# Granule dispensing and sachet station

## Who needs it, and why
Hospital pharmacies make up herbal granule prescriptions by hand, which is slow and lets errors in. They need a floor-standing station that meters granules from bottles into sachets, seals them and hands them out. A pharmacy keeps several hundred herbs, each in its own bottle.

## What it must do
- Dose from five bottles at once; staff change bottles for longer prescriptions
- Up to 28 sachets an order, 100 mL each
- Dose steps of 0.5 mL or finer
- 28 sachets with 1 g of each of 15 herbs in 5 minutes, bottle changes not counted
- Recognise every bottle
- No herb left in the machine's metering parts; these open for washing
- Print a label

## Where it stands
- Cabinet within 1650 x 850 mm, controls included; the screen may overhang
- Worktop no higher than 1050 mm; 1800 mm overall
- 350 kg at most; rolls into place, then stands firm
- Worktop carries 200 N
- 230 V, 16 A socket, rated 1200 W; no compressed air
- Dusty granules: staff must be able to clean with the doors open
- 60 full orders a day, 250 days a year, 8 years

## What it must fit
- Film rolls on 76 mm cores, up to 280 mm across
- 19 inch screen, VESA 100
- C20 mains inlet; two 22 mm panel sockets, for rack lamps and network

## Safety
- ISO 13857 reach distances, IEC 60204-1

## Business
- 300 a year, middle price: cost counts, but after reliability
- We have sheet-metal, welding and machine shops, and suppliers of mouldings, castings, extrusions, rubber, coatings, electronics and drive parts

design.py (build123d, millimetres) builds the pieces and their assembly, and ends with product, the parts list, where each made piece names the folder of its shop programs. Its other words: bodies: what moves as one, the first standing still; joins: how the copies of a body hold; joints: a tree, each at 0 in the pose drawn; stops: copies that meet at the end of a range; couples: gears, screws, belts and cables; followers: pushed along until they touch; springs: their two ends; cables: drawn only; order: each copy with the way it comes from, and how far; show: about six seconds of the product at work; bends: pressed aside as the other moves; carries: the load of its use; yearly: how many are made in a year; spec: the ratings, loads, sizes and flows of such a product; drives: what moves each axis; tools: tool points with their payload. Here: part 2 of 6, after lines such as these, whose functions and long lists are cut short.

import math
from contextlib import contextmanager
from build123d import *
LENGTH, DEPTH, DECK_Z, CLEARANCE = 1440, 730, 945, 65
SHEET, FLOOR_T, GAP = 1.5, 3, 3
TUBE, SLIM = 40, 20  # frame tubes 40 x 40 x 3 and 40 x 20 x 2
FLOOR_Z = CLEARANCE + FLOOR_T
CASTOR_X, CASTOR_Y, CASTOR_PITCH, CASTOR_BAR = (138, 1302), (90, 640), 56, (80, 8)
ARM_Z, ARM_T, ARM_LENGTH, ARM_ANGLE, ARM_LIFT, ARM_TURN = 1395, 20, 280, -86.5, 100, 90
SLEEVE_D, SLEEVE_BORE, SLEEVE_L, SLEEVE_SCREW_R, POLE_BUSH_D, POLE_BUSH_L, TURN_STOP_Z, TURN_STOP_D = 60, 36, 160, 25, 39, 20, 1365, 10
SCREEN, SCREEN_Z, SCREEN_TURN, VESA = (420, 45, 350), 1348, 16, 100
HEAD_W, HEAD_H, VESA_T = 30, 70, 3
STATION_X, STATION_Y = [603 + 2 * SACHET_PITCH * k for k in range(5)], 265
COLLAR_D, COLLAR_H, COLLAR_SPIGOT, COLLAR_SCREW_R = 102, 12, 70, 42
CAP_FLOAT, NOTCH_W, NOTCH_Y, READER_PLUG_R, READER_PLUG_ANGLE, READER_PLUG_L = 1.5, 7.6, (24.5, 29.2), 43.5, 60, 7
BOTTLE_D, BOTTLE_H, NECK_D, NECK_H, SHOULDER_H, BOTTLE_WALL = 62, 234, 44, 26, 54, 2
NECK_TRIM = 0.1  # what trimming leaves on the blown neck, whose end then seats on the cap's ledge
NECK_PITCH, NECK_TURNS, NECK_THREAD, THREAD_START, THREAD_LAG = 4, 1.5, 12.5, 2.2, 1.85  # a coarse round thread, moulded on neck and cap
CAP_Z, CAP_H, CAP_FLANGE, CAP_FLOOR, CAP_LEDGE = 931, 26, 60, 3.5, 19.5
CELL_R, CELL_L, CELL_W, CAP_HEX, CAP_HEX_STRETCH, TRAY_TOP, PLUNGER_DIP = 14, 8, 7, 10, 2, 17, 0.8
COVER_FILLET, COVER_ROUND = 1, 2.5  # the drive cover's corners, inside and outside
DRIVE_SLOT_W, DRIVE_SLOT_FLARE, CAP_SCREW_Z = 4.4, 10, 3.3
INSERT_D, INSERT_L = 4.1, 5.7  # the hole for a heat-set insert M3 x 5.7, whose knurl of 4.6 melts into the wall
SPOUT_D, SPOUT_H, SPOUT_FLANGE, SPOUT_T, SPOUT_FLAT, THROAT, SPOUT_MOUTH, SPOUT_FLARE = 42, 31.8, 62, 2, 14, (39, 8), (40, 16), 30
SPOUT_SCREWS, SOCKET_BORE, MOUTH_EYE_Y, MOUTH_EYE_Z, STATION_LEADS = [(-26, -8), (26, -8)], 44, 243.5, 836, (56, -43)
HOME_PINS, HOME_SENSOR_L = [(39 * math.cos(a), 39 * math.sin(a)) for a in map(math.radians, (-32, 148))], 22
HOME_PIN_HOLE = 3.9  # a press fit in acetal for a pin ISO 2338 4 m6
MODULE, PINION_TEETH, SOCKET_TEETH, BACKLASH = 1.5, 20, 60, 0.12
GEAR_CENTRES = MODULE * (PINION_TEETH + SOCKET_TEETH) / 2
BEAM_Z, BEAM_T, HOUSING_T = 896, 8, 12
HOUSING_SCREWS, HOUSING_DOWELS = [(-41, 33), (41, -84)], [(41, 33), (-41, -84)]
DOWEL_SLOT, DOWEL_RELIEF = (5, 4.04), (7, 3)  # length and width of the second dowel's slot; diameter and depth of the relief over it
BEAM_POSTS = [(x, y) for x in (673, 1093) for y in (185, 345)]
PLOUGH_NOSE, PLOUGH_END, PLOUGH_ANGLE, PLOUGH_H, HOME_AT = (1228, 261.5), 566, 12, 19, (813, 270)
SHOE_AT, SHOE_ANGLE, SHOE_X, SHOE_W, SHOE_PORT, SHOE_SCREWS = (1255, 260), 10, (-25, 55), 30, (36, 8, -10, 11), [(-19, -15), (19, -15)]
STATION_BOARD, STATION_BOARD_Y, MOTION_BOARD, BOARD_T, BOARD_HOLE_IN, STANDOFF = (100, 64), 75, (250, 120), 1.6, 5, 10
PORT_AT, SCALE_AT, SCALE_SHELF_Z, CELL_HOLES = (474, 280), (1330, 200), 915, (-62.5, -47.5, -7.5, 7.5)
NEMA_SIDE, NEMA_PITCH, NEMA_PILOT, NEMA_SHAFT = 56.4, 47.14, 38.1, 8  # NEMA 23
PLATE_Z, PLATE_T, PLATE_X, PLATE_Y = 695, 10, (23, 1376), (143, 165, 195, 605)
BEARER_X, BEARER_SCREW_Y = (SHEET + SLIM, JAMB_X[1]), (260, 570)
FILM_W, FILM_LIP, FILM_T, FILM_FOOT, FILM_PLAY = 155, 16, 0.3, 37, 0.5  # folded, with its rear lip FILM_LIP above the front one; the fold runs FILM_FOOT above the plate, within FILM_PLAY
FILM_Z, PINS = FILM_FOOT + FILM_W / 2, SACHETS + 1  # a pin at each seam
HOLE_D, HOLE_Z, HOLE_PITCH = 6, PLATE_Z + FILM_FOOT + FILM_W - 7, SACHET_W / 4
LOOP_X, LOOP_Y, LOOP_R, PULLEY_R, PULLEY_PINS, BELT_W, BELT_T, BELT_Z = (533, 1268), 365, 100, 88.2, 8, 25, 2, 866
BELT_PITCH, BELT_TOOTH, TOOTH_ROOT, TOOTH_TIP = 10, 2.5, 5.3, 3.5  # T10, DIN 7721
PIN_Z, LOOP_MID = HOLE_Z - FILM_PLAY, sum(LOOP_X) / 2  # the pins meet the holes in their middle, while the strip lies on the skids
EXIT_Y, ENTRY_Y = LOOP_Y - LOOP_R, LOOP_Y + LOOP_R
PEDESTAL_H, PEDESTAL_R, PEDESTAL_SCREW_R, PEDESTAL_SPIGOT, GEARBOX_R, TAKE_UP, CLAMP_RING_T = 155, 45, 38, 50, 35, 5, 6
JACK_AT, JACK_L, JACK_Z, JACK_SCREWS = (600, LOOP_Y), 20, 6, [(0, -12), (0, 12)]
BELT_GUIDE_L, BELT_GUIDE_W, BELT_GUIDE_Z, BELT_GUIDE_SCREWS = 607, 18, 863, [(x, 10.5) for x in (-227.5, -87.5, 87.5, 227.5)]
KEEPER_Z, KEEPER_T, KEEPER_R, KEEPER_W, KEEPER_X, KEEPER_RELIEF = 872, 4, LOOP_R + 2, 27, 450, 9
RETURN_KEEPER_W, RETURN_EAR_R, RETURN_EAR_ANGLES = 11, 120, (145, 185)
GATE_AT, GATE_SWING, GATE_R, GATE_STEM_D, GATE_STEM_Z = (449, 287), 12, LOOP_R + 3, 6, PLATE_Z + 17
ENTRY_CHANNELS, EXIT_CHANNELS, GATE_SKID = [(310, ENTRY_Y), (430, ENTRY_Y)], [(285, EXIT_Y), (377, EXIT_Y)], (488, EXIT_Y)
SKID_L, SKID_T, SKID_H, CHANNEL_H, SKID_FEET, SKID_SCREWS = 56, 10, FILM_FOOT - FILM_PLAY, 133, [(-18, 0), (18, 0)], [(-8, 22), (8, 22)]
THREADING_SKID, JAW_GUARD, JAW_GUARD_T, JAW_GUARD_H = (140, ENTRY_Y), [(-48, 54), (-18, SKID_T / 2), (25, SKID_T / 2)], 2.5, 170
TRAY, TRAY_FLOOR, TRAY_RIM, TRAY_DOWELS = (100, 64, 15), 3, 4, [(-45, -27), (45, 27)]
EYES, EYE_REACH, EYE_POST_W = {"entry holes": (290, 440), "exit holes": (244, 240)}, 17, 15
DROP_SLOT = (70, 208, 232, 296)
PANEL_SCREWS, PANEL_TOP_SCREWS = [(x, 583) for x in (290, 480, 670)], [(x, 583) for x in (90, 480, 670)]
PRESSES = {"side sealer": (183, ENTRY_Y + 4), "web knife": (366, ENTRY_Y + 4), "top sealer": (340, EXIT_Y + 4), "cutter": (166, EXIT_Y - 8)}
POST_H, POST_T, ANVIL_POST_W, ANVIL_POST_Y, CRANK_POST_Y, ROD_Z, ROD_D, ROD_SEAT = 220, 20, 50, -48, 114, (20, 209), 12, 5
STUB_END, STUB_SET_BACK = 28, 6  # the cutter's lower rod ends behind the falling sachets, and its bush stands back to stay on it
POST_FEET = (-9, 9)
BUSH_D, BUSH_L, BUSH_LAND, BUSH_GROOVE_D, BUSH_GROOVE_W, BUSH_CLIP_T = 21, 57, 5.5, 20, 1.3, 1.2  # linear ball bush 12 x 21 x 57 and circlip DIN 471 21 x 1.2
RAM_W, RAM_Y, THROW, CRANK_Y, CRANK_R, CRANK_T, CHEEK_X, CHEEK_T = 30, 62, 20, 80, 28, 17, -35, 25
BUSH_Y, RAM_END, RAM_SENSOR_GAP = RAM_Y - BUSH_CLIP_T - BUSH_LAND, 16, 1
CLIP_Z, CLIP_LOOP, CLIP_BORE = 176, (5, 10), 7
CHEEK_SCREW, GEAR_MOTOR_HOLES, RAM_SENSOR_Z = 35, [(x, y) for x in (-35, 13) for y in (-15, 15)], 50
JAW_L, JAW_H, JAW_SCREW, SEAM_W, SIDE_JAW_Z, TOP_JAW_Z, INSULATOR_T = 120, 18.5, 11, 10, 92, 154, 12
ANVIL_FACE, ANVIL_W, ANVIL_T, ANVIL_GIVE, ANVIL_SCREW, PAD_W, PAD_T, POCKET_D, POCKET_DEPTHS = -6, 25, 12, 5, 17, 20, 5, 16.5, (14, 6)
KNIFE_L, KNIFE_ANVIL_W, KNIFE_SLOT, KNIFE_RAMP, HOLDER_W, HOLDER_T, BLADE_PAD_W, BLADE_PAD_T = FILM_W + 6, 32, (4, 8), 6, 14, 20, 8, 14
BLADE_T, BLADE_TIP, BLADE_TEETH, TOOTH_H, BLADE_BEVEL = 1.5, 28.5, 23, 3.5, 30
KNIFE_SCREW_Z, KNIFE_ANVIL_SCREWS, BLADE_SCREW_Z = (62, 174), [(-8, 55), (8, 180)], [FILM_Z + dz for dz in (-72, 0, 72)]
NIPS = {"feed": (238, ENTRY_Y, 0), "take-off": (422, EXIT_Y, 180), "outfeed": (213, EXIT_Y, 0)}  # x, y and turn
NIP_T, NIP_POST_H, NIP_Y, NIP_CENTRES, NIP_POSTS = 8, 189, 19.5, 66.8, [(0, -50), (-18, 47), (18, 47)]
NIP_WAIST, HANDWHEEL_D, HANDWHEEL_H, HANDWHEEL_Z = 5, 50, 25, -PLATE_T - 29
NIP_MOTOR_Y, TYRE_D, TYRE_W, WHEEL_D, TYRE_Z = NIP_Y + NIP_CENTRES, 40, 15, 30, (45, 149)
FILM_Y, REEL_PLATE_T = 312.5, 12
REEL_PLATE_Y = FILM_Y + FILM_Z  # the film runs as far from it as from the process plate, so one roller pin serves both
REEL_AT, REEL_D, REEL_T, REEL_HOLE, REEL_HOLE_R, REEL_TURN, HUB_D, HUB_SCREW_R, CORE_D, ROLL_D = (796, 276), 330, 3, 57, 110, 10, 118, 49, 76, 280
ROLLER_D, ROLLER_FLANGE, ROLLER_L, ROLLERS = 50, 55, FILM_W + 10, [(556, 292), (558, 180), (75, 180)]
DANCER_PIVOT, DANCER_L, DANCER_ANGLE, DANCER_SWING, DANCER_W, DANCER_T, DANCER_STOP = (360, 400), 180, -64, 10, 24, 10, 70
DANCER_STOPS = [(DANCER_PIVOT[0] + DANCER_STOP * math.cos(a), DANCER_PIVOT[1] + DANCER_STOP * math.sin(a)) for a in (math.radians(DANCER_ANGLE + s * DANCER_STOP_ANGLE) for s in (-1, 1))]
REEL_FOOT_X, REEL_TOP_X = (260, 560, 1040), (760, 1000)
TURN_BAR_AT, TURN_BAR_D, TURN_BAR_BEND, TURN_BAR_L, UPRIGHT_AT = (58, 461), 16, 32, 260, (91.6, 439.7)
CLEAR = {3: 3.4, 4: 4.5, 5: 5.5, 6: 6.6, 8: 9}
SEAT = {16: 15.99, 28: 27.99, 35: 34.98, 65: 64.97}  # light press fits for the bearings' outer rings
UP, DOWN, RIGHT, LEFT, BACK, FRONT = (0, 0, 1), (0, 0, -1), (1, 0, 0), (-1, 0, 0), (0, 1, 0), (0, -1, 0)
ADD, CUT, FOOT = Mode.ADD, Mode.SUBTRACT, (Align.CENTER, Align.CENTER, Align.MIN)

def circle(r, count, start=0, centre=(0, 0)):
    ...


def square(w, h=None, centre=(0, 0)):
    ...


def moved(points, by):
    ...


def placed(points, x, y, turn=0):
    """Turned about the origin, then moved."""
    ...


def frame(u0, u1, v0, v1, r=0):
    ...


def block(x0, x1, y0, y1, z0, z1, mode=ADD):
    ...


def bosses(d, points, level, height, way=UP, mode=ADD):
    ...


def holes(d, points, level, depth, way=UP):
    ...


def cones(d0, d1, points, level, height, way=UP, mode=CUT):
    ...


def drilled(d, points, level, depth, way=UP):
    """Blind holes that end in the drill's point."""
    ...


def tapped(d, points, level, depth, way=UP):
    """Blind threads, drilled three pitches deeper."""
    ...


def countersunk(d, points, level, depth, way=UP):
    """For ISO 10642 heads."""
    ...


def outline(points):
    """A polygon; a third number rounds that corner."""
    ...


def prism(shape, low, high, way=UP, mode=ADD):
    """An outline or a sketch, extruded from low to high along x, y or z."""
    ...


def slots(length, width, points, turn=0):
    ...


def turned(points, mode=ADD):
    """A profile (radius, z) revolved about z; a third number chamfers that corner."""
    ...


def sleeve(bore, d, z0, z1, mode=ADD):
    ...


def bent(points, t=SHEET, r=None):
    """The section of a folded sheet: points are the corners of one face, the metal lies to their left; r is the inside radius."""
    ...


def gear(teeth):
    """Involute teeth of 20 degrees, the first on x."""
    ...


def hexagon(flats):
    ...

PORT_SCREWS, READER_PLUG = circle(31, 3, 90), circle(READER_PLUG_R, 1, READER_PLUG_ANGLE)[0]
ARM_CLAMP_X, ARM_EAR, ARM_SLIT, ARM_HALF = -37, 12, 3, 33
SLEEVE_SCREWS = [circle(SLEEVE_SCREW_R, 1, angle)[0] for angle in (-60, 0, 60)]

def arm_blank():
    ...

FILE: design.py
def make_monitor_arm():
    """Slit round the pole, where a lever draws it shut."""
    with BuildPart() as part:
        add(arm_blank())
        holes(CLEAR[8], [(ARM_LENGTH, 0)], 0, ARM_T)
        countersunk(5, SLEEVE_SCREWS, ARM_T, ARM_T, DOWN)
        block(-50, 0, -ARM_SLIT / 2, ARM_SLIT / 2, 0, ARM_T, CUT)
        holes(CLEAR[6], [(ARM_CLAMP_X, ARM_T / 2)], ARM_EAR, ARM_EAR, FRONT)
        holes(6, [(ARM_CLAMP_X, ARM_T / 2)], -ARM_EAR, ARM_EAR, BACK)
    return part.part


SLEEVE_WINDOW = (TURN_STOP_Z - ARM_Z - ARM_LIFT - 6, TURN_STOP_Z - ARM_Z + 6)


def make_arm_sleeve():
    """Hangs under the arm on two plastic bushes, far enough apart not to lock on the pole. The stop screw's head runs in its window, a quarter turn each way."""
    r, bore, seat, depth = SLEEVE_D / 2, SLEEVE_BORE / 2, POLE_BUSH_D / 2, POLE_BUSH_L
    with BuildPart() as part:
        turned([(seat, -SLEEVE_L, 0.5), (r, -SLEEVE_L, 1), (r, 0, 0.5), (seat, 0, 0.5), (seat, -depth), (bore, -depth), (bore, depth - SLEEVE_L), (seat, depth - SLEEVE_L)])
        block(-r, TURN_STOP_D / 2, -r, r, *SLEEVE_WINDOW, CUT)
        tapped(5, SLEEVE_SCREWS, 0, 12, DOWN)
    return part.part


HEAD_SCREW_Z = [SCREEN_Z - ARM_Z + dz for dz in (-12, 12)]


def make_monitor_head():
    with BuildPart() as part:
        block(-HEAD_W / 2, HEAD_W / 2, -HEAD_W / 2, HEAD_W / 2, -HEAD_H, 0)
        tapped(8, [(0, 0)], 0, 18, DOWN)
        tapped(4, [(0, z) for z in HEAD_SCREW_Z], -HEAD_W / 2, 11, BACK)
    return part.part


def make_vesa_plate():
    with BuildPart() as part:  # VESA 100
        prism([(-60, -60, 8), (60, -60, 8), (60, 60, 8), (40, 60, 4), (40, 38, 6), (-40, 38, 6), (-40, 60, 4), (-60, 60, 8)], 0, VESA_T, BACK)
        holes(CLEAR[4], square(VESA), 0, VESA_T, BACK)
        countersunk(4, [(0, -12), (0, 12)], 0, VESA_T, BACK)
    return part.part


# ---- On the deck ----

def make_collar():
    """Clamps the tag reader on the deck. The cap floats in it, so that the socket below can centre it."""
    r, seat, bore = COLLAR_D / 2, CAP_FLANGE / 2 + CAP_FLOAT, 26 + CAP_FLOAT
    with BuildPart() as part:
        turned([(bore, -SHEET), (COLLAR_SPIGOT / 2, -SHEET, 0.4), (COLLAR_SPIGOT / 2, BOARD_T), (r, BOARD_T), (r, COLLAR_H, 3), (seat, COLLAR_H, 0.8), (seat, COLLAR_H - 2.5), (bore, COLLAR_H - 2.5)])
        prism(slots(NOTCH_Y[1] - NOTCH_Y[0] + NOTCH_W, NOTCH_W, [(0, sum(NOTCH_Y) / 2)], 90), -SHEET, COLLAR_H, mode=CUT)  # takes the cap's lug
        drilled(2.2, circle(COLLAR_SCREW_R, 3, 90), BOARD_T, 8)
    return part.part


PAN_STEM = DECK_Z + BOARD_T + 2 - SCALE_SHELF_Z - 12.7


def make_scale_pan():
    with BuildPart() as part:
        turned([(0, 0), (14, 0, 0.5), (14, PAN_STEM), (48, PAN_STEM), (48, PAN_STEM + 6, 1.5), (28, PAN_STEM + 6, 0.8), (28, PAN_STEM + 4), (0, PAN_STEM + 4)])
        countersunk(4, [(0, y) for y in CELL_HOLES[2:]], PAN_STEM + 4, PAN_STEM + 4, DOWN)
    return part.part


def make_suction_cup():
    """Under the deck: a cap that is held on its mouth is sucked clean."""
    with BuildPart() as part:
        turned([(0, -42), (36, -42, 1), (36, -SHEET), (27, -SHEET), (27, 0), (25.5, 0, 0.5), (25.5, -38), (0, -38)])
        drilled(2.2, PORT_SCREWS, -SHEET, 10, DOWN)
        holes(20, [(0, -26)], -36, 16, BACK)
    return part.part



def bottle_form(inset):
    neck, r, top = NECK_D / 2 - inset, BOTTLE_D / 2 - inset, BOTTLE_H - inset
    with BuildPart() as part:
        revolve(Plane.XZ * outline([(0, 0), (neck, 0), (neck, NECK_H, 20 + inset), (r, SHOULDER_H, 30 - inset), (r, top, 6 - inset), (0, top)]), Axis.Z)
    return part.part


def round_thread(r, bead, z):
    """A bead wound at radius r, from +y at height z."""
    with BuildPart() as part:
        with BuildLine() as path:
            Helix(NECK_PITCH, NECK_TURNS * NECK_PITCH, r, (0, 0, z))
        with BuildSketch(Plane(path.line @ 0, z_dir=path.line % 0)):
            Circle(bead)
        sweep(is_frenet=True)
    return part.part.rotate(Axis.Z, 90)


def bottle_outside():
    with BuildPart() as part:
        add(bottle_form(0))
        add(round_thread(NECK_D / 2 - 0.2, 1.35, THREAD_START))
    return part.part


def make_bottle():
    with BuildPart() as part:
        add(bottle_outside())
        add(bottle_form(BOTTLE_WALL), mode=CUT)
        add(round_thread(NECK_D / 2 - BOTTLE_WALL - 0.9, 1.35, THREAD_START), mode=CUT)  # the blown wall follows the thread
    return part.part


def cells(length, width, turn=0):
    with BuildSketch() as sketch:
        with PolarLocations(CELL_R, 2, turn):
            RectangleRounded(length, width, 0.8)
    return sketch.sketch


def tray_coupling(flats):
    """A hexagon drawn out along x: the tray goes on the drive cover only with its windows square to the drop ports."""
    return [(x + math.copysign(CAP_HEX_STRETCH / 2, x), y) for x, y in hexagon(flats)]


def make_cap_body():
    """Screws on the bottle, whose neck ends above the rotor. Both cells, of 0.19 mL each, feed the sachet below."""
    bore, flange, top = NECK_D / 2 + 1.2, CAP_H - 2.5, CAP_LEDGE + NECK_THREAD
    with BuildPart() as part:
        revolve(Plane.XZ * outline([(8.2, 0, COVER_FILLET), (22.8, 0, COVER_FILLET), (23, 11), (24.3, 11), (24.4, 17), (24.9, 18), (25, flange), (CAP_FLANGE / 2, flange), (CAP_FLANGE / 2, CAP_H),
                                    (25.3, CAP_H), (25.2, top), (bore + 0.3, top), (bore, CAP_LEDGE), (20.6, CAP_LEDGE), (20.4, CAP_FLOOR), (8.25, CAP_FLOOR)]), Axis.Z)
        add(round_thread(bore + 0.4, 1.2, CAP_LEDGE + NECK_TRIM + THREAD_START + THREAD_LAG))  # shallow enough to strip off its core
        with BuildSketch(Plane.XY.offset(flange)):  # grip ribs
            with PolarLocations(24.6, 24, 7.5):
                Rectangle(2.2, 1.8)
        extrude(amount=-11, taper=1)
        for z, width, length in ((flange, 4.6, 6.2), (16, 4.3, 6), (12.5, 0.8, 5.8)):  # the pointed lug finds the collar's notch before the drive ribs reach the socket
            with BuildSketch(Plane.XY.offset(z)):
                with Locations((0, 26.5)):
                    Rectangle(width, length)
        loft(ruled=True)
        extrude(cells(CELL_L, CELL_W), CAP_FLOOR, taper=1, mode=CUT)
        for y in (-CELL_R, CELL_R):  # the plunger's noses click into these notches, and keep the ports shut
            prism([(-1.75, CAP_FLOOR), (0, CAP_FLOOR - PLUNGER_DIP - 0.35), (1.75, CAP_FLOOR)], y - 3.3, y + 3.3, BACK, CUT)
    return part.part


def make_drive_cover():
    """The station's socket turns it by two pointed ribs, which seat only with the ports shut; its two drop ports empty the cells.
    One screw, from below through its stem, holds the whole rotor: with that out, the cap comes apart to be washed."""
    with BuildPart() as part:
        revolve(Plane.XZ * outline([(1.75, CAP_SCREW_Z), (3.1, CAP_SCREW_Z), (3.2, 1.5), (5.9, 1.5, COVER_FILLET), (6, -2.2, COVER_ROUND), (24.8, -2.2, COVER_ROUND), (25, 9), (23.4, 9),
                                    (23.2, -0.2, COVER_FILLET), (8, -0.2, COVER_FILLET), (7.9, CAP_FLOOR + 0.2), (3.1, CAP_FLOOR + 0.2), (2.95, TRAY_TOP), (1.6, TRAY_TOP)]), Axis.Z)
        prism(tray_coupling(CAP_HEX), CAP_FLOOR + 0.2, CAP_FLOOR + 2.2)
        cones(3.5, 3.2, [(0, 0)], CAP_SCREW_Z, TRAY_TOP - CAP_SCREW_Z)
        for x in (-25.4, 25.4):
            for z, length, width in ((9, 2.6, 3), (2.5, 2.45, 2.85), (0.5, 2.4, 0.6)):
                with BuildSketch(Plane.XY.offset(z)):
                    with Locations((x, 0)):
                        Rectangle(length, width)
            loft(ruled=True)
        prism(cells(CELL_L + 1.5, CELL_W + 1, 90), -2.2, -0.2, mode=CUT)
    return part.part


def tray_arms(inset):
    return outline(frame(inset - 4.3, 4.3 - inset, inset - 19.2, 19.2 - inset, 2 - inset))


def make_cap_tray():
    """Turns with the drive cover; its windows fill the cells, and its walls guide the plunger."""
    floor = CAP_FLOOR + 0.2
    with BuildPart() as part:
        bosses(40, [(0, 0)], floor, 2)
        for foot, top, mode in ((0, 0.12, ADD), (1.42, 1.3, CUT)):
            cones(17.6 - 2 * foot, 17.6 - 2 * top, [(0, 0)], floor + 2, TRAY_TOP - floor - 2, mode=mode)
            loft([Plane.XY.offset(z) * tray_arms(inset) for z, inset in ((floor + 2, foot), (TRAY_TOP, top))], ruled=True, mode=mode)
        prism(tray_coupling(CAP_HEX + 0.2), floor, floor + 2, mode=CUT)
        prism(cells(CELL_L + 0.6, CELL_W + 2), floor, floor + 2, mode=CUT)
        prism(cells(7.2, 5.4, 90), floor, floor + 2, mode=CUT)
    return part.part


PLUNGER_Z = CAP_FLOOR + 2.2  # with its noses down in the notches


def make_plunger():
    """Two rounded noses that dip into the cells and push out what sticks."""
    with BuildPart() as part:
        sleeve(6.6, 13.6, PLUNGER_Z, PLUNGER_Z + 2)
        with BuildSketch(Plane.XY.offset(PLUNGER_Z + 2)):
            with PolarLocations(11.5, 2, 90):
                Rectangle(11, 4.8)
        extrude(amount=-2)
        for y in (-CELL_R, CELL_R):
            prism([(-2.4, PLUNGER_Z), (-2.35, PLUNGER_Z - 1.7), (0, CAP_FLOOR - PLUNGER_DIP - 0.26, 1.3), (2.35, PLUNGER_Z - 1.7), (2.4, PLUNGER_Z)], y - 3, y + 3, BACK)
    return part.part


def make_tray_lid():
    with BuildPart() as part:
        prism(tray_arms(0), TRAY_TOP, TRAY_TOP + 1.6)
        bosses(17.6, [(0, 0)], TRAY_TOP, 1.6)
        holes(3.2, [(0, 0)], TRAY_TOP, 1.6)
    return part.part


TAG_Z, TAG_BAND_Z, TAG_SKIRT = TRAY_TOP + 1.6, 24, 1.2  # the lid's skirt covers only the top of the holder's band, and leaves the gate below it free


def make_tag_holder():
    """The rotor's nut: an insert sits in its blind neck, so the tag's room stays sealed."""
    r, floor = INSERT_D / 2, INSERT_L + 1
    with BuildPart() as part:
        turned([(r, 0), (4.3, 0), (4.4, 7), (6.7, 10), (6.8, 14), (12, TAG_BAND_Z), (12, 26.5), (10.6, 26.5), (10.5, 24.5), (9.7, 24.5), (9.6, 22.7), (5.3, 14.4), (5.2, 10.5),
                (3.6, floor + 1.6), (0, floor + 1.6), (0, floor), (r, floor)])
    return part.part


def make_tag_lid():
    with BuildPart() as part:
        turned([(0, 0), (12, 0), (12, -TAG_SKIRT), (13.3, -TAG_SKIRT), (13.2, 1.4), (0, 1.4)])
    return part.part


PLUNGER_SPRING = dict(wire=0.7, outer=10, active_coils=4, free_length=15, fitted_length=TRAY_TOP - PLUNGER_Z - 2)
RAM_SPRING = dict(wire=1.4, outer=16, active_coils=21, free_length=98, fitted_length=BUSH_Y - ANVIL_POST_Y - POST_T)  # 9 to 32 N
BRAKE_SPRING = dict(wire=2, outer=24, active_coils=4, free_length=32, fitted_length=20)  # 46 N, for a drag of 0.3 N m


def coil(spring):
    with BuildPart() as part:
        sleeve(spring["outer"] - 2 * spring["wire"], spring["outer"], 0, spring["fitted_length"])
    return part.part


def make_plunger_spring():
    return coil(PLUNGER_SPRING)


def make_ram_spring():
    return coil(RAM_SPRING)


def make_brake_spring():
    return coil(BRAKE_SPRING)


# ---- Dosing station: z = 0 on the beam ----

DOWEL_ANGLE = Vector(RIGHT).get_angle(Vector(HOUSING_DOWELS[0]) - Vector(HOUSING_DOWELS[1]))


def housing_blank():
    seat = SEAT[65] / 2
    with BuildPart() as part:
        prism(frame(-48, 48, -92, 40, 5), 0, HOUSING_T)
        turned([(0, 0), (30.5, 0), (30.5, HOUSING_T - 7), (seat, HOUSING_T - 7), (seat, HOUSING_T - 0.4), (seat + 0.4, HOUSING_T), (0, HOUSING_T)], CUT)  # bearing 50 x 65 x 7
        holes(NEMA_PILOT + 0.1, [(0, -GEAR_CENTRES)], 0, HOUSING_T)
        holes(5, square(NEMA_PITCH, centre=(0, -GEAR_CENTRES)), 0, HOUSING_T)
        holes(CLEAR[5], HOUSING_SCREWS, 0, HOUSING_T)
        holes(4, HOUSING_DOWELS[:1], 0, HOUSING_T)
        holes(8, HOME_PINS[:1], 0, HOUSING_T)  # M8 x 1 for the home sensor
    return part.part


def make_station_housing():
    """The dowel beside the socket places it. The other only clocks it, in a slot that points at the first, so any housing fits any station."""
    with BuildPart() as part:
        add(housing_blank())
        prism(slots(*DOWEL_SLOT, HOUSING_DOWELS[1:], DOWEL_ANGLE), 0, HOUSING_T, mode=CUT)
        holes(DOWEL_RELIEF[0], HOUSING_DOWELS[1:], HOUSING_T, DOWEL_RELIEF[1], DOWN)
    return part.part


GEAR_Z, GEAR_W, SOCKET_TOP = 14, 10, 36
GROOVE_D, GROOVE_W, GROOVE_TOP = 48.8, 1.85, HOUSING_T - 7  # for the snap ring SW 50


def make_socket():
    """The hollow gear that turns the cap's drive cover, round the fixed spout. Two steel pins in its web show the home sensor both places where the ports are shut."""
    rim, flare = GEAR_Z + GEAR_W, DRIVE_SLOT_FLARE / 2
    with BuildPart() as part:
        prism(gear(SOCKET_TEETH), GEAR_Z, rim)
        turned([(0, 0.5), (25, 0.5, 0.5), (25, GROOVE_TOP - GROOVE_W), (GROOVE_D / 2, GROOVE_TOP - GROOVE_W), (GROOVE_D / 2, GROOVE_TOP), (25, GROOVE_TOP), (25, HOUSING_T),
                (27, HOUSING_T), (27, GEAR_Z), (30, GEAR_Z), (30, SOCKET_TOP, 0.5), (0, SOCKET_TOP)])
        turned([(0, 0), (SOCKET_BORE / 2, 0), (SOCKET_BORE / 2, rim), (25.4, rim), (25.4, SOCKET_TOP - 1), (26.4, SOCKET_TOP), (0, SOCKET_TOP)], CUT)
        prism(slots(16, DRIVE_SLOT_W, circle(28, 2)), rim + 0.4, SOCKET_TOP, mode=CUT)
        prism([(-flare, SOCKET_TOP), (0, SOCKET_TOP - flare), (flare, SOCKET_TOP)], -35, 35, RIGHT, CUT)  # leads the cap's ribs in from 11 degrees off
        holes(HOME_PIN_HOLE, HOME_PINS, GEAR_Z, GEAR_W)
    return part.part


FLARE_H = (SPOUT_MOUTH[1] - THROAT[1]) / 2 / math.tan(math.radians(SPOUT_FLARE))


def make_spout():
    """Fills the socket's bore, from under the beam, and keeps fingers from the belt when no bottle is in.
    Its throat lies plumb under both cells: the dose falls straight through, and only strays touch the polished walls."""
    r, flange = SPOUT_D / 2, SPOUT_FLANGE / 2
    with BuildPart() as part:
        turned([(0, -SPOUT_T), (flange, -SPOUT_T, 0.3), (flange, 0), (r, 0), (r, SPOUT_H, 0.3), (0, SPOUT_H)])
        block(-flange, flange, SPOUT_FLAT, flange, -SPOUT_T, 0.2, CUT)  # clears the belt's guide
        prism(slots(*THROAT, [(0, 0)]), -SPOUT_T, SPOUT_H, mode=CUT)
        extrude(Plane.XY.offset(SPOUT_H) * slots(*SPOUT_MOUTH, [(0, 0)]), -1.1 * FLARE_H, taper=SPOUT_FLARE, mode=CUT)
        holes(CLEAR[3], SPOUT_SCREWS, -SPOUT_T, SPOUT_T)
    return part.part


def make_pinion():
    with BuildPart() as part:
        prism(gear(PINION_TEETH), GEAR_Z - 0.5, GEAR_Z + GEAR_W + 0.5)
        turned([(0, 3), (10, 3, 0.5), (10, GEAR_Z), (0, GEAR_Z)])
        holes(NEMA_SHAFT, [(0, 0)], 0, 30)
        holes(4, [(0, 9)], 10, 10, FRONT)
    return part.part


def board_holes(size):
    """Supports stand 100 apart at most."""
    xs, ys = ([(s - 2 * BOARD_HOLE_IN) * (k / math.ceil(s / 100) - 0.5) for k in range(math.ceil(s / 100) + 1)] for s in size)
    return [(x, y) for x in xs for y in ys]


def board(size):
    with BuildPart() as part:
        prism(frame(-size[0] / 2, size[0] / 2, -size[1] / 2, size[1] / 2), 0, BOARD_T)
        holes(3.2, board_holes(size), 0, BOARD_T)
    return part.part


def make_station_board():
    return board(STATION_BOARD)


def make_motion_board():
    return board(MOTION_BOARD)


KEEPER_SCREWS = [*[(x, EXIT_Y - 21) for x in (560, 673, 813, 953, 1093, 1215)], *[circle(LOOP_R + 19, 1, angle, (LOOP_X[1], LOOP_Y))[0] for angle in (-45, 0, 45)],
                 *[(x, ENTRY_Y + 21) for x in (480, 730, 980, 1230)]]
RETURN_SCREWS = [circle(RETURN_EAR_R, 1, angle, (LOOP_X[0], LOOP_Y))[0] for angle in RETURN_EAR_ANGLES]
SPACER_L = BEAM_Z - KEEPER_Z - KEEPER_T
BELT_GUIDES = [(LOOP_MID, LOOP_Y - PULLEY_R, 0), (LOOP_MID, LOOP_Y + PULLEY_R, 180)]


def make_station_beam():
    """Carries the stations, and under it the belt's guides and the keepers."""
    x0, x1 = STATION_X[0] - 60, STATION_X[-1] + 80
    with BuildPart() as part:
        prism([(u, v, 10) for u, v in ((x0, 158), (x1, 158), (x1, 240), (1400, 240), (1400, 500), (402, 500), (402, 335), (x0, 335))], 0, BEAM_T)
        prism(frame(620, 1180, 385, 437, 10), 0, BEAM_T, mode=CUT)
        holes(14, PLATE_SCREWS[2:3], 0, BEAM_T)  # this and the window let a driver through to the process plate
        holes(130, [(LOOP_X[1] + 22, LOOP_Y)], 0, BEAM_T)
        for x in STATION_X:
            prism(frame(x - 30, x + 30, STATION_Y - GEAR_CENTRES - 36, STATION_Y - GEAR_CENTRES + 30, 4), 0, BEAM_T, mode=CUT)
            for d, points in ((SPOUT_D + 0.4, [(0, 0)]), (3, SPOUT_SCREWS), (12, [STATION_LEADS])):
                holes(d, moved(points, (x, STATION_Y)), 0, BEAM_T)
            prism(slots(36, 16, moved(circle(10, 1, 240, HOME_PINS[0]), (x, STATION_Y)), 60), 0, BEAM_T, mode=CUT)  # from that window, round the home sensor's nut
            holes(5, moved(HOUSING_SCREWS, (x, STATION_Y)), 0, BEAM_T)
            holes(4, moved(HOUSING_DOWELS, (x, STATION_Y)), 0, BEAM_T)
            holes(3, moved(board_holes(STATION_BOARD), (x, STATION_Y + STATION_BOARD_Y)), 0, BEAM_T)
        holes(CLEAR[8], BEAM_POSTS, 0, BEAM_T)
        holes(5, [*KEEPER_SCREWS, *RETURN_SCREWS, *[p for guide in BELT_GUIDES for p in placed(BELT_GUIDE_SCREWS, *guide)]], 0, BEAM_T)
        holes(8, [HOME_AT], 0, BEAM_T)
    return part.part


BELT_GUIDE_FACE = BELT_TOOTH + 0.2
BELT_GUIDE_SECTION = [(-BELT_T, BELT_GUIDE_Z), (BELT_GUIDE_W, BELT_GUIDE_Z), (BELT_GUIDE_W, BEAM_Z), (BELT_GUIDE_FACE, BEAM_Z), (BELT_GUIDE_FACE, BELT_Z - 0.3), (-BELT_T, BELT_Z - 0.3)]


def make_belt_guide():
    """Backs the teeth of a straight run of the belt, whose roots lie on y = 0, and carries its lower edge. Its ends are mitred, to lead the teeth on."""
    back, front = BELT_GUIDE_L / 2, BELT_GUIDE_L / 2 - BELT_GUIDE_W - BELT_T
    with BuildPart() as part:
        prism(BELT_GUIDE_SECTION, -back, back, RIGHT)
        prism([(-front, -BELT_T), (front, -BELT_T), (back, BELT_GUIDE_W), (-back, BELT_GUIDE_W)], BELT_GUIDE_Z, BEAM_Z, mode=Mode.INTERSECT)
        holes(CLEAR[5], BELT_GUIDE_SCREWS, BELT_GUIDE_Z, BEAM_Z - BELT_GUIDE_Z)
    return part.part


def make_strip_keeper():
    """Runs just under the pins, 2 off the rear lip, so that the strip cannot leave them. It stands back under each station, and where the strip is peeled off."""
    face, back, rear = LOOP_Y - KEEPER_R, EXIT_Y - KEEPER_RELIEF, LOOP_Y + KEEPER_R
    with BuildPart() as part:
        for r, mode in ((KEEPER_R + KEEPER_W, ADD), (KEEPER_R, CUT)):
            bosses(2 * r, [(LOOP_X[1], LOOP_Y)], 0, KEEPER_T, mode=mode)
            block(KEEPER_X, LOOP_X[1], LOOP_Y - r, LOOP_Y + r, 0, KEEPER_T, mode)
        prism([(KEEPER_X, rear), (KEEPER_X + 28, rear), (KEEPER_X, rear + 10)], 0, KEEPER_T, mode=CUT)
        prism([(KEEPER_X, back), (LOOP_X[0], back, 10), (LOOP_X[0] + 22, face), (KEEPER_X, face)], 0, KEEPER_T, mode=CUT)
        for x in STATION_X:
            prism([(x - 31, face), (x - 19, back, 5), (x + 19, back, 5), (x + 31, face)], 0, KEEPER_T, mode=CUT)
        holes(CLEAR[5], KEEPER_SCREWS, 0, KEEPER_T)
        holes(8, [(x, MOUTH_EYE_Y) for x in STATION_X], 0, KEEPER_T)  # M8 x 1 for the sensors that see each pocket open
        holes(CLEAR[4], placed(SHOE_SCREWS, *SHOE_AT, SHOE_ANGLE), 0, KEEPER_T)
    return part.part


def make_return_keeper():
    """Takes the strip over from the gate, and keeps it on the pins round the left pulley."""
    polar = lambda r, angle: circle(r, 1, angle)[0]
    with BuildPart() as part:
        sleeve(2 * KEEPER_R, 2 * (KEEPER_R + RETURN_KEEPER_W), 0, KEEPER_T)
        prism([(0, 0), polar(KEEPER_R + 2, 115), (-160, LOOP_R - 2), polar(180, 212), polar(KEEPER_R + 6, 212), polar(KEEPER_R - 1, 200)], 0, KEEPER_T, mode=Mode.INTERSECT)
        for angle in RETURN_EAR_ANGLES:
            prism(slots(22, 14, [polar(RETURN_EAR_R - 4, angle)], angle), 0, KEEPER_T)
            holes(CLEAR[5], [polar(RETURN_EAR_R, angle)], 0, KEEPER_T)
    return part.part


def spacer(d, length, thread):
    with BuildPart() as part:
        turned([(0, 0), (d / 2, 0, 0.5), (d / 2, length, 0.5), (0, length)])
        tapped(thread, [(0, 0)], 0, 2 * thread + 3)
        tapped(thread, [(0, 0)], length, 2 * thread + 3, DOWN)
    return part.part


def make_beam_post():
    return spacer(25, BEAM_Z - PLATE_Z, 8)


LIP_RAIL_Y = EXIT_Y - KEEPER_RELIEF - SHEET


def make_plough():
    """Welded under the keeper. Its nose runs in behind the front lip that the shoe has drawn out. The side seams stop below it,
    so it runs on inside the lip as a rail, and holds every mouth open past all five stations."""
    (x, y), slant = PLOUGH_NOSE, math.radians(PLOUGH_ANGLE)
    knee = x - (y - LIP_RAIL_Y) / math.tan(slant)
    with BuildPart() as part:
        prism(bent([(PLOUGH_END, LIP_RAIL_Y), (knee, LIP_RAIL_Y), (x, y)]), -PLOUGH_H, 0)
        with BuildSketch(Plane((x, y, -PLOUGH_H), x_dir=(math.cos(slant), math.sin(slant), 0), z_dir=(math.sin(slant), -math.cos(slant), 0))):  # the nose is rounded below
            Rectangle(16, 16)
            with Locations((-8, 8)):
                Circle(8, mode=CUT)
        extrude(amount=2 * SHEET, both=True, mode=CUT)
    return part.part


def make_suction_shoe():
    """Hangs under the keeper. Its face, on y = 0, meets the front lip where that leaves the pulley, and draws it along its slant to the plough."""
    length, width, z, depth = SHOE_PORT
    with BuildPart() as part:
        block(*SHOE_X, -SHOE_W, 0, -SHOE_W, 0)
        holes(20, [(0, -SHOE_W / 2)], -SHOE_W, 12, BACK)  # M20 x 1 for the hose tail
        drilled(19, [(0, -SHOE_W / 2)], -SHOE_W, 22, BACK)
        prism(slots(length, width, [(0, z)]), -depth, 0, BACK, CUT)
        tapped(4, SHOE_SCREWS, 0, 10, DOWN)
    return part.part


# ---- Process plate and sachet loop ----

POST_Y = (ANVIL_POST_Y + POST_T / 2, CRANK_POST_Y + POST_T / 2)
PRESS_SCREWS, PRESS_DOWELS = [(x, y) for y in POST_Y for x in POST_FEET], [(0, y) for y in POST_Y]
NIP_SCREWS = square(NEMA_PITCH, centre=(0, NIP_MOTOR_Y))
PLATE_SCREWS = [(x + SLIM / 2, y) for x in BEARER_X for y in BEARER_SCREW_Y]
GATE_SCREWS = moved([(0, -15), (0, 15)], GATE_AT)
NIP_FEET = {name: placed(NIP_SCREWS[::3], *place) for name, place in NIPS.items()}

HANDWHEEL_AT = placed([(0, -NIP_Y)], *NIPS["feed"])[0]
TRAY_HOLES = [p for x in STATION_X for p in moved(TRAY_DOWELS, (x, STATION_Y))]
TAKE_UP_SCREWS = circle(PEDESTAL_SCREW_R, 4, 45)


def make_process_plate():
    (x0, x1), (tongue, front, step, back), spigot, bar = PLATE_X, PLATE_Y, PEDESTAL_SPIGOT + 0.3, TURN_BAR_AT[0]
    with BuildPart() as part:
        prism([(x0, step, 5), (360, step, 20), (385, tongue, 10), (460, tongue, 10), (480, front, 20), (x1, front, 5), (x1, back, 5), (x0, back, 5)], 0, PLATE_T)
        for window in ((bar - 18, bar + 2, FILM_Y - FILM_W / 2 - 6, FILM_Y + FILM_W / 2 + 6), DROP_SLOT):
            prism(frame(*window, 5), 0, PLATE_T, mode=CUT)
        prism(slots(spigot + TAKE_UP, spigot, [(LOOP_X[0], LOOP_Y)]), 0, PLATE_T, mode=CUT)  # the jack screw pushes the left pedestal, to tension the belt
        holes(6 + TAKE_UP, moved(TAKE_UP_SCREWS, (LOOP_X[0], LOOP_Y)), 0, PLATE_T)
        holes(spigot, [(LOOP_X[1], LOOP_Y)], 0, PLATE_T)
        holes(10, [GATE_AT], 0, PLATE_T)
        holes(16, [HANDWHEEL_AT], 0, PLATE_T)
        holes(CLEAR[8], [*BEAM_POSTS, TURN_BAR_AT, UPRIGHT_AT], 0, PLATE_T)
        holes(CLEAR[6], [*EYES.values(), *[(x, REEL_PLATE_Y + REEL_PLATE_T / 2) for x in REEL_TOP_X]], 0, PLATE_T)
        holes(CLEAR[5], [*PLATE_SCREWS, *[p for c in PRESSES.values() for p in moved(PRESS_SCREWS, c)], *[p for feet in NIP_FEET.values() for p in feet], *moved(JACK_SCREWS, JACK_AT),
                         *[p for c in (THREADING_SKID, *ENTRY_CHANNELS, *EXIT_CHANNELS, GATE_SKID) for p in moved(SKID_FEET, c)]], 0, PLATE_T)
        holes(CLEAR[4], GATE_SCREWS + PANEL_TOP_SCREWS, 0, PLATE_T)
        holes(5, [*circle(PEDESTAL_SCREW_R, 4, 0, (LOOP_X[1], LOOP_Y)), *circle(GEARBOX_R, 4, 45, (LOOP_X[1], LOOP_Y))], 0, PLATE_T)
        holes(4, [*TRAY_HOLES, *[p for c in PRESSES.values() for p in moved(PRESS_DOWELS, c)]], 0, PLATE_T)
    return part.part


BEARING_Z = PEDESTAL_H - 90


def make_pedestal():
    """Carries a shaft in two bearings 6003: both pulleys of the loop, and the reel."""
    top, spigot, seat = PEDESTAL_H, PEDESTAL_SPIGOT / 2, SEAT[35] / 2
    with BuildPart() as part:
        turned([(seat, -4, 0.5), (spigot, -4, 0.5), (spigot, 0), (PEDESTAL_R, 0, 0.5), (PEDESTAL_R, 10, 0.5), (26, 10), (26, top, 0.5), (seat, top, 0.5), (seat, top - 10), (15, top - 10), (15, BEARING_Z + 10), (seat, BEARING_Z + 10)])
        holes(CLEAR[5], circle(PEDESTAL_SCREW_R, 4), 0, 10)
    return part.part


def make_clamp_ring():
    with BuildPart() as part:
        sleeve(60, 90, 0, CLAMP_RING_T)
        holes(5, TAKE_UP_SCREWS, 0, CLAMP_RING_T)
    return part.part


def make_jack_block():
    with BuildPart() as part:
        block(-JACK_L / 2, JACK_L / 2, -20, 20, 0, 20)
        holes(6, [(0, JACK_Z)], -JACK_L / 2, JACK_L, RIGHT)
        tapped(5, JACK_SCREWS, 0, 12)
    return part.part


LOOP_SHAFT_TOP, LOOP_SCREW_Z = PEDESTAL_H + 43, (8, PEDESTAL_H + 7.5)


def make_loop_shaft():
    with BuildPart() as part:
        turned([(0, -5), (11, -5, 0.5), (11, BEARING_Z, 0.3), (8.5, BEARING_Z), (8.5, LOOP_SHAFT_TOP, 1), (0, LOOP_SHAFT_TOP)])
        drilled(10, [(0, 0)], -5, 22)  # the gearbox's shaft
        holes(5, [(0, LOOP_SCREW_Z[0])], 11, 11, FRONT)
        block(-9, 9, 7.5, 9, LOOP_SCREW_Z[1] - 5, LOOP_SCREW_Z[1] + 5, CUT)
    return part.part


def make_gate_hub():
    with BuildPart() as part:
        turned([(3, 0, 0.3), (8, 0, 0.5), (8, 30, 0.5), (3, 30, 0.3)])
        holes(4, [(0, 6), (0, 22)], 8, 8, FRONT)
    return part.part


def make_gate_stem():
    with BuildPart() as part:
        bosses(GATE_STEM_D, [(0, 0)], 0, KEEPER_Z + KEEPER_T - GATE_STEM_Z)
    return part.part


def make_gate_finger():
    """A wedge under the pins. At rest its hollow side keeps the strip on them; swung in ahead of the strip's leader, its straight side peels it off."""
    with BuildPart() as part:
        prism([(-6, -18, 4), (70, -28.6, 0.5), (46, -16), (6, 13), (-8, 6, 5)], 0, KEEPER_T)
        holes(2 * GATE_R, [(LOOP_X[0] - GATE_AT[0], LOOP_Y - GATE_AT[1])], 0, KEEPER_T)
        holes(GATE_STEM_D + 0.1, [(0, 0)], 0, KEEPER_T)
    return part.part


def make_spill_tray():
    """One lies loose on two dowels under each station, and lifts out to be washed."""
    length, width, high = TRAY
    with BuildPart() as part:
        block(-length / 2, length / 2, -width / 2, width / 2, 0, high)
        prism(slots(length - 2 * TRAY_RIM, width - 2 * TRAY_RIM, [(0, 0)]), TRAY_FLOOR, high, mode=CUT)
        holes(CLEAR[4], TRAY_DOWELS, 0, high)
    return part.part


def make_eye_post():
    """Holds a light sensor level with the film's holes."""
    half = EYE_POST_W / 2
    with BuildPart() as part:
        block(-half, half, -half, half, 0, HOLE_Z - PLATE_Z + 12)
        tapped(6, [(0, 0)], 0, 16)
        holes(8, [(0, HOLE_Z - PLATE_Z)], -half, EYE_POST_W, BACK)
    return part.part


def make_skid():
    """Carries the strip's fold between the presses: one for the empty strip, three side by side for the full one."""
    half = SKID_L / 2
    with BuildPart() as part:
        prism([(-half, 0), (half, 0), (half, SKID_H - 4, 3), (half - 12, SKID_H, 10), (12 - half, SKID_H, 10), (-half, SKID_H - 4, 3)], -SKID_T / 2, SKID_T / 2, BACK)
        holes(CLEAR[4], SKID_SCREWS, -SKID_T / 2, SKID_T, BACK)
        tapped(5, SKID_FEET, 0, 12)
    return part.part


def make_channel_wall():
    """Flared where the strip comes in; upside down, it serves the other side."""
    half = SKID_L / 2
    with BuildPart() as part:
        prism(bent([(-half, 6), (12 - half, 0), (half, 0)]), 0, CHANNEL_H)
        holes(CLEAR[4], [(x, z) for x, low in SKID_SCREWS for z in (low, CHANNEL_H - low)], 0, SHEET, BACK)
    return part.part


def make_jaw_guard():
    """Leads the film's end from the upright roller into the sealer and the feed, and walls the hot jaw off from the hand that threads it."""
    with BuildPart() as part:
        prism(bent(JAW_GUARD, JAW_GUARD_T), 0, JAW_GUARD_H)
        holes(CLEAR[4], SKID_SCREWS, SKID_T / 2, JAW_GUARD_T, BACK)
    return part.part


# ---- Press: one design for both sealers and both knives ----

def press_post(x0, x1, y0, rod_face, way):
    block(x0, x1, y0, y0 + POST_T, 0, POST_H)
    holes(CLEAR[6], [(0, z) for z in ROD_Z], y0, POST_T, BACK)
    holes(ROD_D, [(0, z) for z in ROD_Z], rod_face, ROD_SEAT, way)
    tapped(5, [(x, y0 + POST_T / 2) for x in POST_FEET], 0, 11)
    drilled(4, [(0, y0 + POST_T / 2)], 0, 9)


ANVIL_SCREWS = {SIDE_JAW_Z: [(0, SIDE_JAW_Z + s * ANVIL_SCREW) for s in (-1, 1)], TOP_JAW_Z: [(s * ANVIL_SCREW, TOP_JAW_Z) for s in (-1, 1)]}
JAW_HOLES = [(-JAW_SCREW, -JAW_SCREW), (JAW_SCREW, JAW_SCREW)]
JAW_SCREWS = {SIDE_JAW_Z: moved(JAW_HOLES, (0, SIDE_JAW_Z)), TOP_JAW_Z: [(-v, TOP_JAW_Z + u) for u, v in JAW_HOLES]}
KNIFE_SCREWS = [((BLADE_T + HOLDER_W) / 2, z) for z in KNIFE_SCREW_Z]
ANVIL_Y = ANVIL_POST_Y + POST_T
ROD_L, STUB_L, DIE_SPRING_L = CRANK_POST_Y - ANVIL_Y + 2 * ROD_SEAT, CRANK_POST_Y + ROD_SEAT - STUB_END, sum(POCKET_DEPTHS) + ANVIL_GIVE


def make_anvil_post():
    with BuildPart() as part:
        press_post(-ANVIL_POST_W / 2, ANVIL_POST_W / 2, ANVIL_POST_Y, ANVIL_Y, FRONT)
        holes(6.2, [p for pair in ANVIL_SCREWS.values() for p in pair], ANVIL_POST_Y, POST_T, BACK)
        holes(POCKET_D, [(0, z) for z in ANVIL_SCREWS], ANVIL_Y, POCKET_DEPTHS[0], FRONT)
        holes(CLEAR[5], KNIFE_ANVIL_SCREWS, ANVIL_POST_Y, POST_T, BACK)
    return part.part


def make_crank_post():
    with BuildPart() as part:
        press_post(CHEEK_X, RAM_W / 2, CRANK_POST_Y, CRANK_POST_Y, BACK)
        holes(8, [(0, RAM_SENSOR_Z)], CRANK_POST_Y, POST_T, BACK)
        tapped(5, [(POST_Y[1], z + s * CHEEK_SCREW) for z in (SIDE_JAW_Z, TOP_JAW_Z) for s in (-1, 1)], CHEEK_X, 14, RIGHT)
    return part.part


def make_ram():
    with BuildPart() as part:
        block(-RAM_W / 2, RAM_W / 2, RAM_Y, RAM_Y + RAM_W, ROD_Z[0] - RAM_END, ROD_Z[1] + RAM_END)
        holes(BUSH_D, [(0, z) for z in ROD_Z], RAM_Y, RAM_W, BACK)  # linear ball bush 12 x 21
        tapped(4, sorted({*JAW_SCREWS[SIDE_JAW_Z], *JAW_SCREWS[TOP_JAW_Z], (0, CLIP_Z)}), RAM_Y, 11, BACK)
        holes(CLEAR[4], KNIFE_SCREWS, RAM_Y, RAM_W, BACK)
    return part.part


CHEEK_SCREWS = [(s * CHEEK_SCREW, POST_Y[1] - CRANK_Y) for s in (-1, 1)]
CRANK_BEARING_W, CRANK_END, CHEEK_BORE, CHEEK_W = 7, 1.5, 25, 75


def make_cheek():
    """Carries the crank in two bearings 6902, so that the gear motor, either way up, gives torque only; its z is the crank's axis, from the motor's face."""
    with BuildPart() as part:
        block(-46, 46, -23, CHEEK_W - 23, 0, CHEEK_T)
        holes(CHEEK_BORE, [(0, 0)], 0, CHEEK_T)
        holes(SEAT[28], [(0, 0)], 0, CRANK_END + CRANK_BEARING_W)
        holes(SEAT[28], [(0, 0)], CHEEK_T, CRANK_BEARING_W, DOWN)
        countersunk(4, [(s * x, y) for x, y in GEAR_MOTOR_HOLES for s in (-1, 1)], CHEEK_T, CHEEK_T, DOWN)
        holes(CLEAR[5], CHEEK_SCREWS, 0, CHEEK_T)
    return part.part


CRANK_BACK = CHEEK_T + 1.5
CRANK_FACE, CRANK_SCREW_Z, STUD_SHANK = CRANK_BACK + CRANK_T, CRANK_BACK + 4.5, 8


def make_crank():
    with BuildPart() as part:
        turned([(4, CRANK_END, 0.3), (7.5, CRANK_END, 0.4), (7.5, CHEEK_T), (9.3, CHEEK_T), (9.3, CRANK_BACK), (CRANK_R, CRANK_BACK, 0.5), (CRANK_R, CRANK_FACE, 0.5), (4, CRANK_FACE, 0.3)])
        holes(6, [(0, THROW)], CRANK_BACK, CRANK_T)  # cam follower CF6: reamed for its plain shank, and tapped behind that
        holes(5, [(0, CRANK_SCREW_Z)], -CRANK_R, CRANK_R, BACK)
    return part.part


HEATER_Y, HEATER_SCREW_Z, PROBE_AT, PROBE_HEAD, JAW_FLANGE, JAW_RIB, JAW_LAND = -7.5, 30, (9.5, -4), 4, 8, 14, 3


def make_jaw():
    """Its back lies on y = 0, its length along z; it holds a cartridge heater and a thermocouple."""
    with BuildPart() as part:
        block(-RAM_W / 2, RAM_W / 2, -JAW_FLANGE, 0, -JAW_L / 2, JAW_L / 2)
        block(-JAW_RIB / 2, JAW_RIB / 2, JAW_LAND - JAW_H, 0, -JAW_L / 2, JAW_L / 2)
        block(-SEAM_W / 2, SEAM_W / 2, -JAW_H, 0, -JAW_L / 2, JAW_L / 2)
        drilled(8, [(0, HEATER_Y)], JAW_L / 2, 82, DOWN)
        holes(3, [(0, HEATER_SCREW_Z)], 0, -HEATER_Y, FRONT)
        tapped(4, [PROBE_AT], JAW_L / 2, 12, DOWN)
        holes(CLEAR[4], JAW_HOLES, 0, JAW_FLANGE, FRONT)
    return part.part


def make_insulator():
    """Glass-cloth phenolic, which bears the screws' load at 160 C without creeping."""
    with BuildPart() as part:
        block(-RAM_W / 2, RAM_W / 2, 0, INSULATOR_T, -RAM_W / 2, RAM_W / 2)
        holes(CLEAR[4], JAW_HOLES, 0, INSULATOR_T, BACK)
    return part.part


ANVIL_HOLES = [(0, -ANVIL_SCREW), (0, ANVIL_SCREW)]


def make_anvil():
    """Floats on two shoulder screws, against a die spring."""
    back = ANVIL_Y + ANVIL_GIVE
    with BuildPart() as part:
        block(-ANVIL_W / 2, ANVIL_W / 2, back, back + ANVIL_T, -JAW_L / 2, JAW_L / 2)
        holes(POCKET_D, [(0, 0)], back, POCKET_DEPTHS[1], BACK)
        holes(5, ANVIL_HOLES, back, ANVIL_T, BACK)
    return part.part


def make_anvil_pad():
    with BuildPart() as part:
        prism(frame(-PAD_W / 2, PAD_W / 2, -JAW_L / 2, JAW_L / 2, 1), ANVIL_FACE - PAD_T, ANVIL_FACE, BACK)
    return part.part


KNIFE_Z = (FILM_Z - KNIFE_L / 2, FILM_Z + KNIFE_L / 2)


def make_knife_anvil():
    """The blade's teeth pierce the seam over its slot and touch nothing, so it needs no setting; its ramps lead the film past from either side."""
    half, (width, depth) = KNIFE_ANVIL_W / 2, KNIFE_SLOT
    with BuildPart() as part:
        block(-half, half, ANVIL_Y, ANVIL_FACE, *KNIFE_Z)
        chamfer(part.edges().filter_by(Axis.Z).group_by(Axis.Y)[-1], KNIFE_RAMP)
        block(-width / 2, width / 2, ANVIL_FACE - depth, ANVIL_FACE, *KNIFE_Z, CUT)
        tapped(5, KNIFE_ANVIL_SCREWS, ANVIL_Y, 12, BACK)
    return part.part


BLADE_SCREWS = [(RAM_Y - HOLDER_T / 2, z) for z in BLADE_SCREW_Z]


def make_blade_holder():
    with BuildPart() as part:
        block(BLADE_T / 2, BLADE_T / 2 + HOLDER_W, RAM_Y - HOLDER_T, RAM_Y, *KNIFE_Z)
        tapped(4, KNIFE_SCREWS, RAM_Y, 12, FRONT)
        holes(4, BLADE_SCREWS, BLADE_T / 2, HOLDER_W, RIGHT)
    return part.part


def make_blade_clamp():
    with BuildPart() as part:
        block(-BLADE_T / 2 - HOLDER_W, -BLADE_T / 2, RAM_Y - HOLDER_T, RAM_Y, *KNIFE_Z)
        holes(CLEAR[4], BLADE_SCREWS, -BLADE_T / 2, HOLDER_W, LEFT)
    return part.part


def make_blade_pad():
    """One on each side of the blade: they hide its teeth, hold the seam on the anvil and strip it off again."""
    with BuildPart() as part:
        block(-BLADE_PAD_W / 2, BLADE_PAD_W / 2, RAM_Y - HOLDER_T - BLADE_PAD_T, RAM_Y - HOLDER_T, *KNIFE_Z)
    return part.part


BLADE_LINE = [(KNIFE_Z[0] + KNIFE_L * k / (2 * BLADE_TEETH), BLADE_TIP + TOOTH_H * (1 - k % 2)) for k in range(2 * BLADE_TEETH + 1)]


def blade_blank():
    with BuildPart() as part:
        prism([*BLADE_LINE, *[(x, RAM_Y - 1, 2) for x in KNIFE_Z[::-1]]], 0, BLADE_T)
        holes(CLEAR[4], [(z, y) for y, z in BLADE_SCREWS], 0, BLADE_T)
    return part.part


def make_blade():
    """A serrated packaging knife. It lies flat, its length along x; both flanks of each tooth are bevelled."""
    (x0, y0), (x1, y1) = BLADE_LINE[:2]
    run = BLADE_T / math.tan(math.radians(BLADE_BEVEL)) * math.hypot(x1 - x0, y1 - y0) / (x1 - x0)
    with BuildPart() as part:
        add(blade_blank())
        extrude(outline([*[(x, 0) for x in KNIFE_Z], *BLADE_LINE[::-1]]), math.hypot(run, BLADE_T), dir=(0, run, BLADE_T), mode=CUT)
    return part.part


# ---- Nip: one design for the feed, the take-off and the outfeed ----

def make_nip_plate():
    """Waisted between its bearings, so that the last sachet drops past it."""
    side = [(13, -59, 8), (13, -10, 2), (NIP_WAIST, -6, 2), (NIP_WAIST, 6, 2), (13, 10, 2), (13, 26, 6), (29.5, 40, 10), (29.5, NIP_MOTOR_Y + 29.5, 6)]
    with BuildPart() as part:
        prism(side + [(-x, y, r) for x, y, r in side[::-1]], 0, NIP_T)
        holes(SEAT[16], [(0, -NIP_Y), (0, NIP_Y)], 0, NIP_T)  # flanged bearing 8 x 16 x 5
        holes(NEMA_PILOT + 0.3, [(0, NIP_MOTOR_Y)], 0, NIP_T)
        holes(5, NIP_SCREWS, 0, NIP_T)
        countersunk(5, NIP_POSTS, 0, NIP_T)
    return part.part


def make_nip_post():
    return spacer(14, NIP_POST_H, 5)


NIP_SHOULDER, NIP_PULLEY_Z = (NIP_T + 1.1, NIP_T + NIP_POST_H - 1.1), 2 * NIP_T + NIP_POST_H + 1
WHEEL_SCREW_Z = -5


def nip_shaft(foot, top):
    low, high = NIP_SHOULDER
    with BuildPart() as part:
        turned([(0, foot), (4, foot, 0.5), (4, low), (5, low), (5, high), (4, high), (4, top, 0.5), (0, top)])
    return part.part


def make_drive_shaft():
    """Of a nip's two, one carries the pulley and one a knob, to wind a jam out by hand."""
    return nip_shaft(3, NIP_PULLEY_Z + 20)


def make_handwheel_shaft():
    """The feed's second shaft. Its handwheel hangs under the process plate, in plain reach from the service door and away from the hot jaw."""
    return nip_shaft(HANDWHEEL_Z, NIP_PULLEY_Z - 4)


def make_nip_wheel():
    with BuildPart() as part:
        turned([(5, -10, 0.3), (11, -10, 0.5), (11, 0), (WHEEL_D / 2, 0, 0.5), (WHEEL_D / 2, TYRE_W, 0.5), (5, TYRE_W, 0.3)])
        holes(4, [(0, WHEEL_SCREW_Z)], 11, 11, LEFT)
    return part.part


def make_tyre():
    with BuildPart() as part:
        sleeve(WHEEL_D, TYRE_D, 0, TYRE_W)
    return part.part


# ---- Film path ----

def make_reel_plate():
    top, bar = PLATE_Z - PLATE_T, CASTOR_BAR[0] / 2 + 6
    with BuildPart() as part:
        prism([(50, FLOOR_Z + 16), (CASTOR_X[0] + bar, FLOOR_Z + 16, 5), (CASTOR_X[0] + bar, FLOOR_Z), (1090, FLOOR_Z), (1090, top), (600, top), (330, 440, 20), (50, 440, 10)], 0, REEL_PLATE_T, BACK)
        prism(frame(590, 640, 110, 330, 6), 0, REEL_PLATE_T, BACK, CUT)
        prism(frame(696, 900, 430, 500, 6), 0, REEL_PLATE_T, BACK, CUT)
        holes(PEDESTAL_SPIGOT + 0.3, [REEL_AT], 0, REEL_PLATE_T, BACK)
        holes(5, circle(PEDESTAL_SCREW_R, 4, 0, REEL_AT), 0, REEL_PLATE_T, BACK)
        holes(CLEAR[8], ROLLERS, 0, REEL_PLATE_T, BACK)
        holes(6, [DANCER_PIVOT, *DANCER_STOPS], 0, REEL_PLATE_T, BACK)
        tapped(6, [(x, REEL_PLATE_T / 2) for x in REEL_FOOT_X], FLOOR_Z, 16)
        tapped(6, [(x, REEL_PLATE_T / 2) for x in REEL_TOP_X], top, 16, DOWN)
    return part.part


SPINDLE_NOSE, SPINDLE_TAIL, FELT_T = FILM_Y - FILM_W / 2 - 37 - REEL_PLATE_Y - REEL_PLATE_T, PEDESTAL_H + 65, 4
BRAKE_Z, BRAKE_L, KEY_W, KEY_L, KEY_SEAT, KEYWAY = PEDESTAL_H + FELT_T - 0.1, 19, 5, 16, 5.5, 10.8  # key DIN 6885 on the 17 shaft
KEY_Z = BRAKE_Z + BRAKE_L / 2


def make_spindle():
    with BuildPart() as part:
        turned([(0, SPINDLE_NOSE), (10, SPINDLE_NOSE, 1), (10, BEARING_Z, 0.3), (8.5, BEARING_Z), (8.5, SPINDLE_TAIL, 1), (0, SPINDLE_TAIL)])
        prism(slots(KEY_L, KEY_W, [(0, KEY_Z)], 90), KEY_SEAT, 9, RIGHT, CUT)
    return part.part


def make_brake_disc():
    """Slides on its key. A spring, set by a collar, presses it on a felt ring, so that the reel does not run on."""
    with BuildPart() as part:
        turned([(8.55, 0, 0.3), (26, 0, 0.5), (26, 5, 0.5), (16, 5), (16, BRAKE_L, 0.5), (8.55, BRAKE_L, 0.3)])
        block(0, KEYWAY, -KEY_W / 2 - 0.05, KEY_W / 2 + 0.05, 0, BRAKE_L, CUT)
    return part.part


def make_brake_felt():
    with BuildPart() as part:
        sleeve(37, 51, 0, FELT_T)
    return part.part


HUB_SCREW_Z, HUB_BORE, HUB_SPIGOT = 20, 20.05, 23  # slides on the bright bar of the spindle
MANDREL_L = FILM_W - 2 * (HUB_SPIGOT - REEL_T) - 1


def make_reel_hub():
    """Its spigot takes the film's 76 mm core."""
    spigot = CORE_D / 2 - 0.1
    with BuildPart() as part:
        turned([(HUB_BORE / 2, -HUB_SPIGOT, 0.5), (spigot, -HUB_SPIGOT, 2), (spigot, 0), (HUB_D / 2, 0), (HUB_D / 2, 12, 2), (20, 12), (20, 28, 1), (HUB_BORE / 2, 28, 0.5)])
        holes(4, circle(HUB_SCREW_R, 3), 0, 12)
        holes(6, [(0, HUB_SCREW_Z)], 20, 20, FRONT)
    return part.part
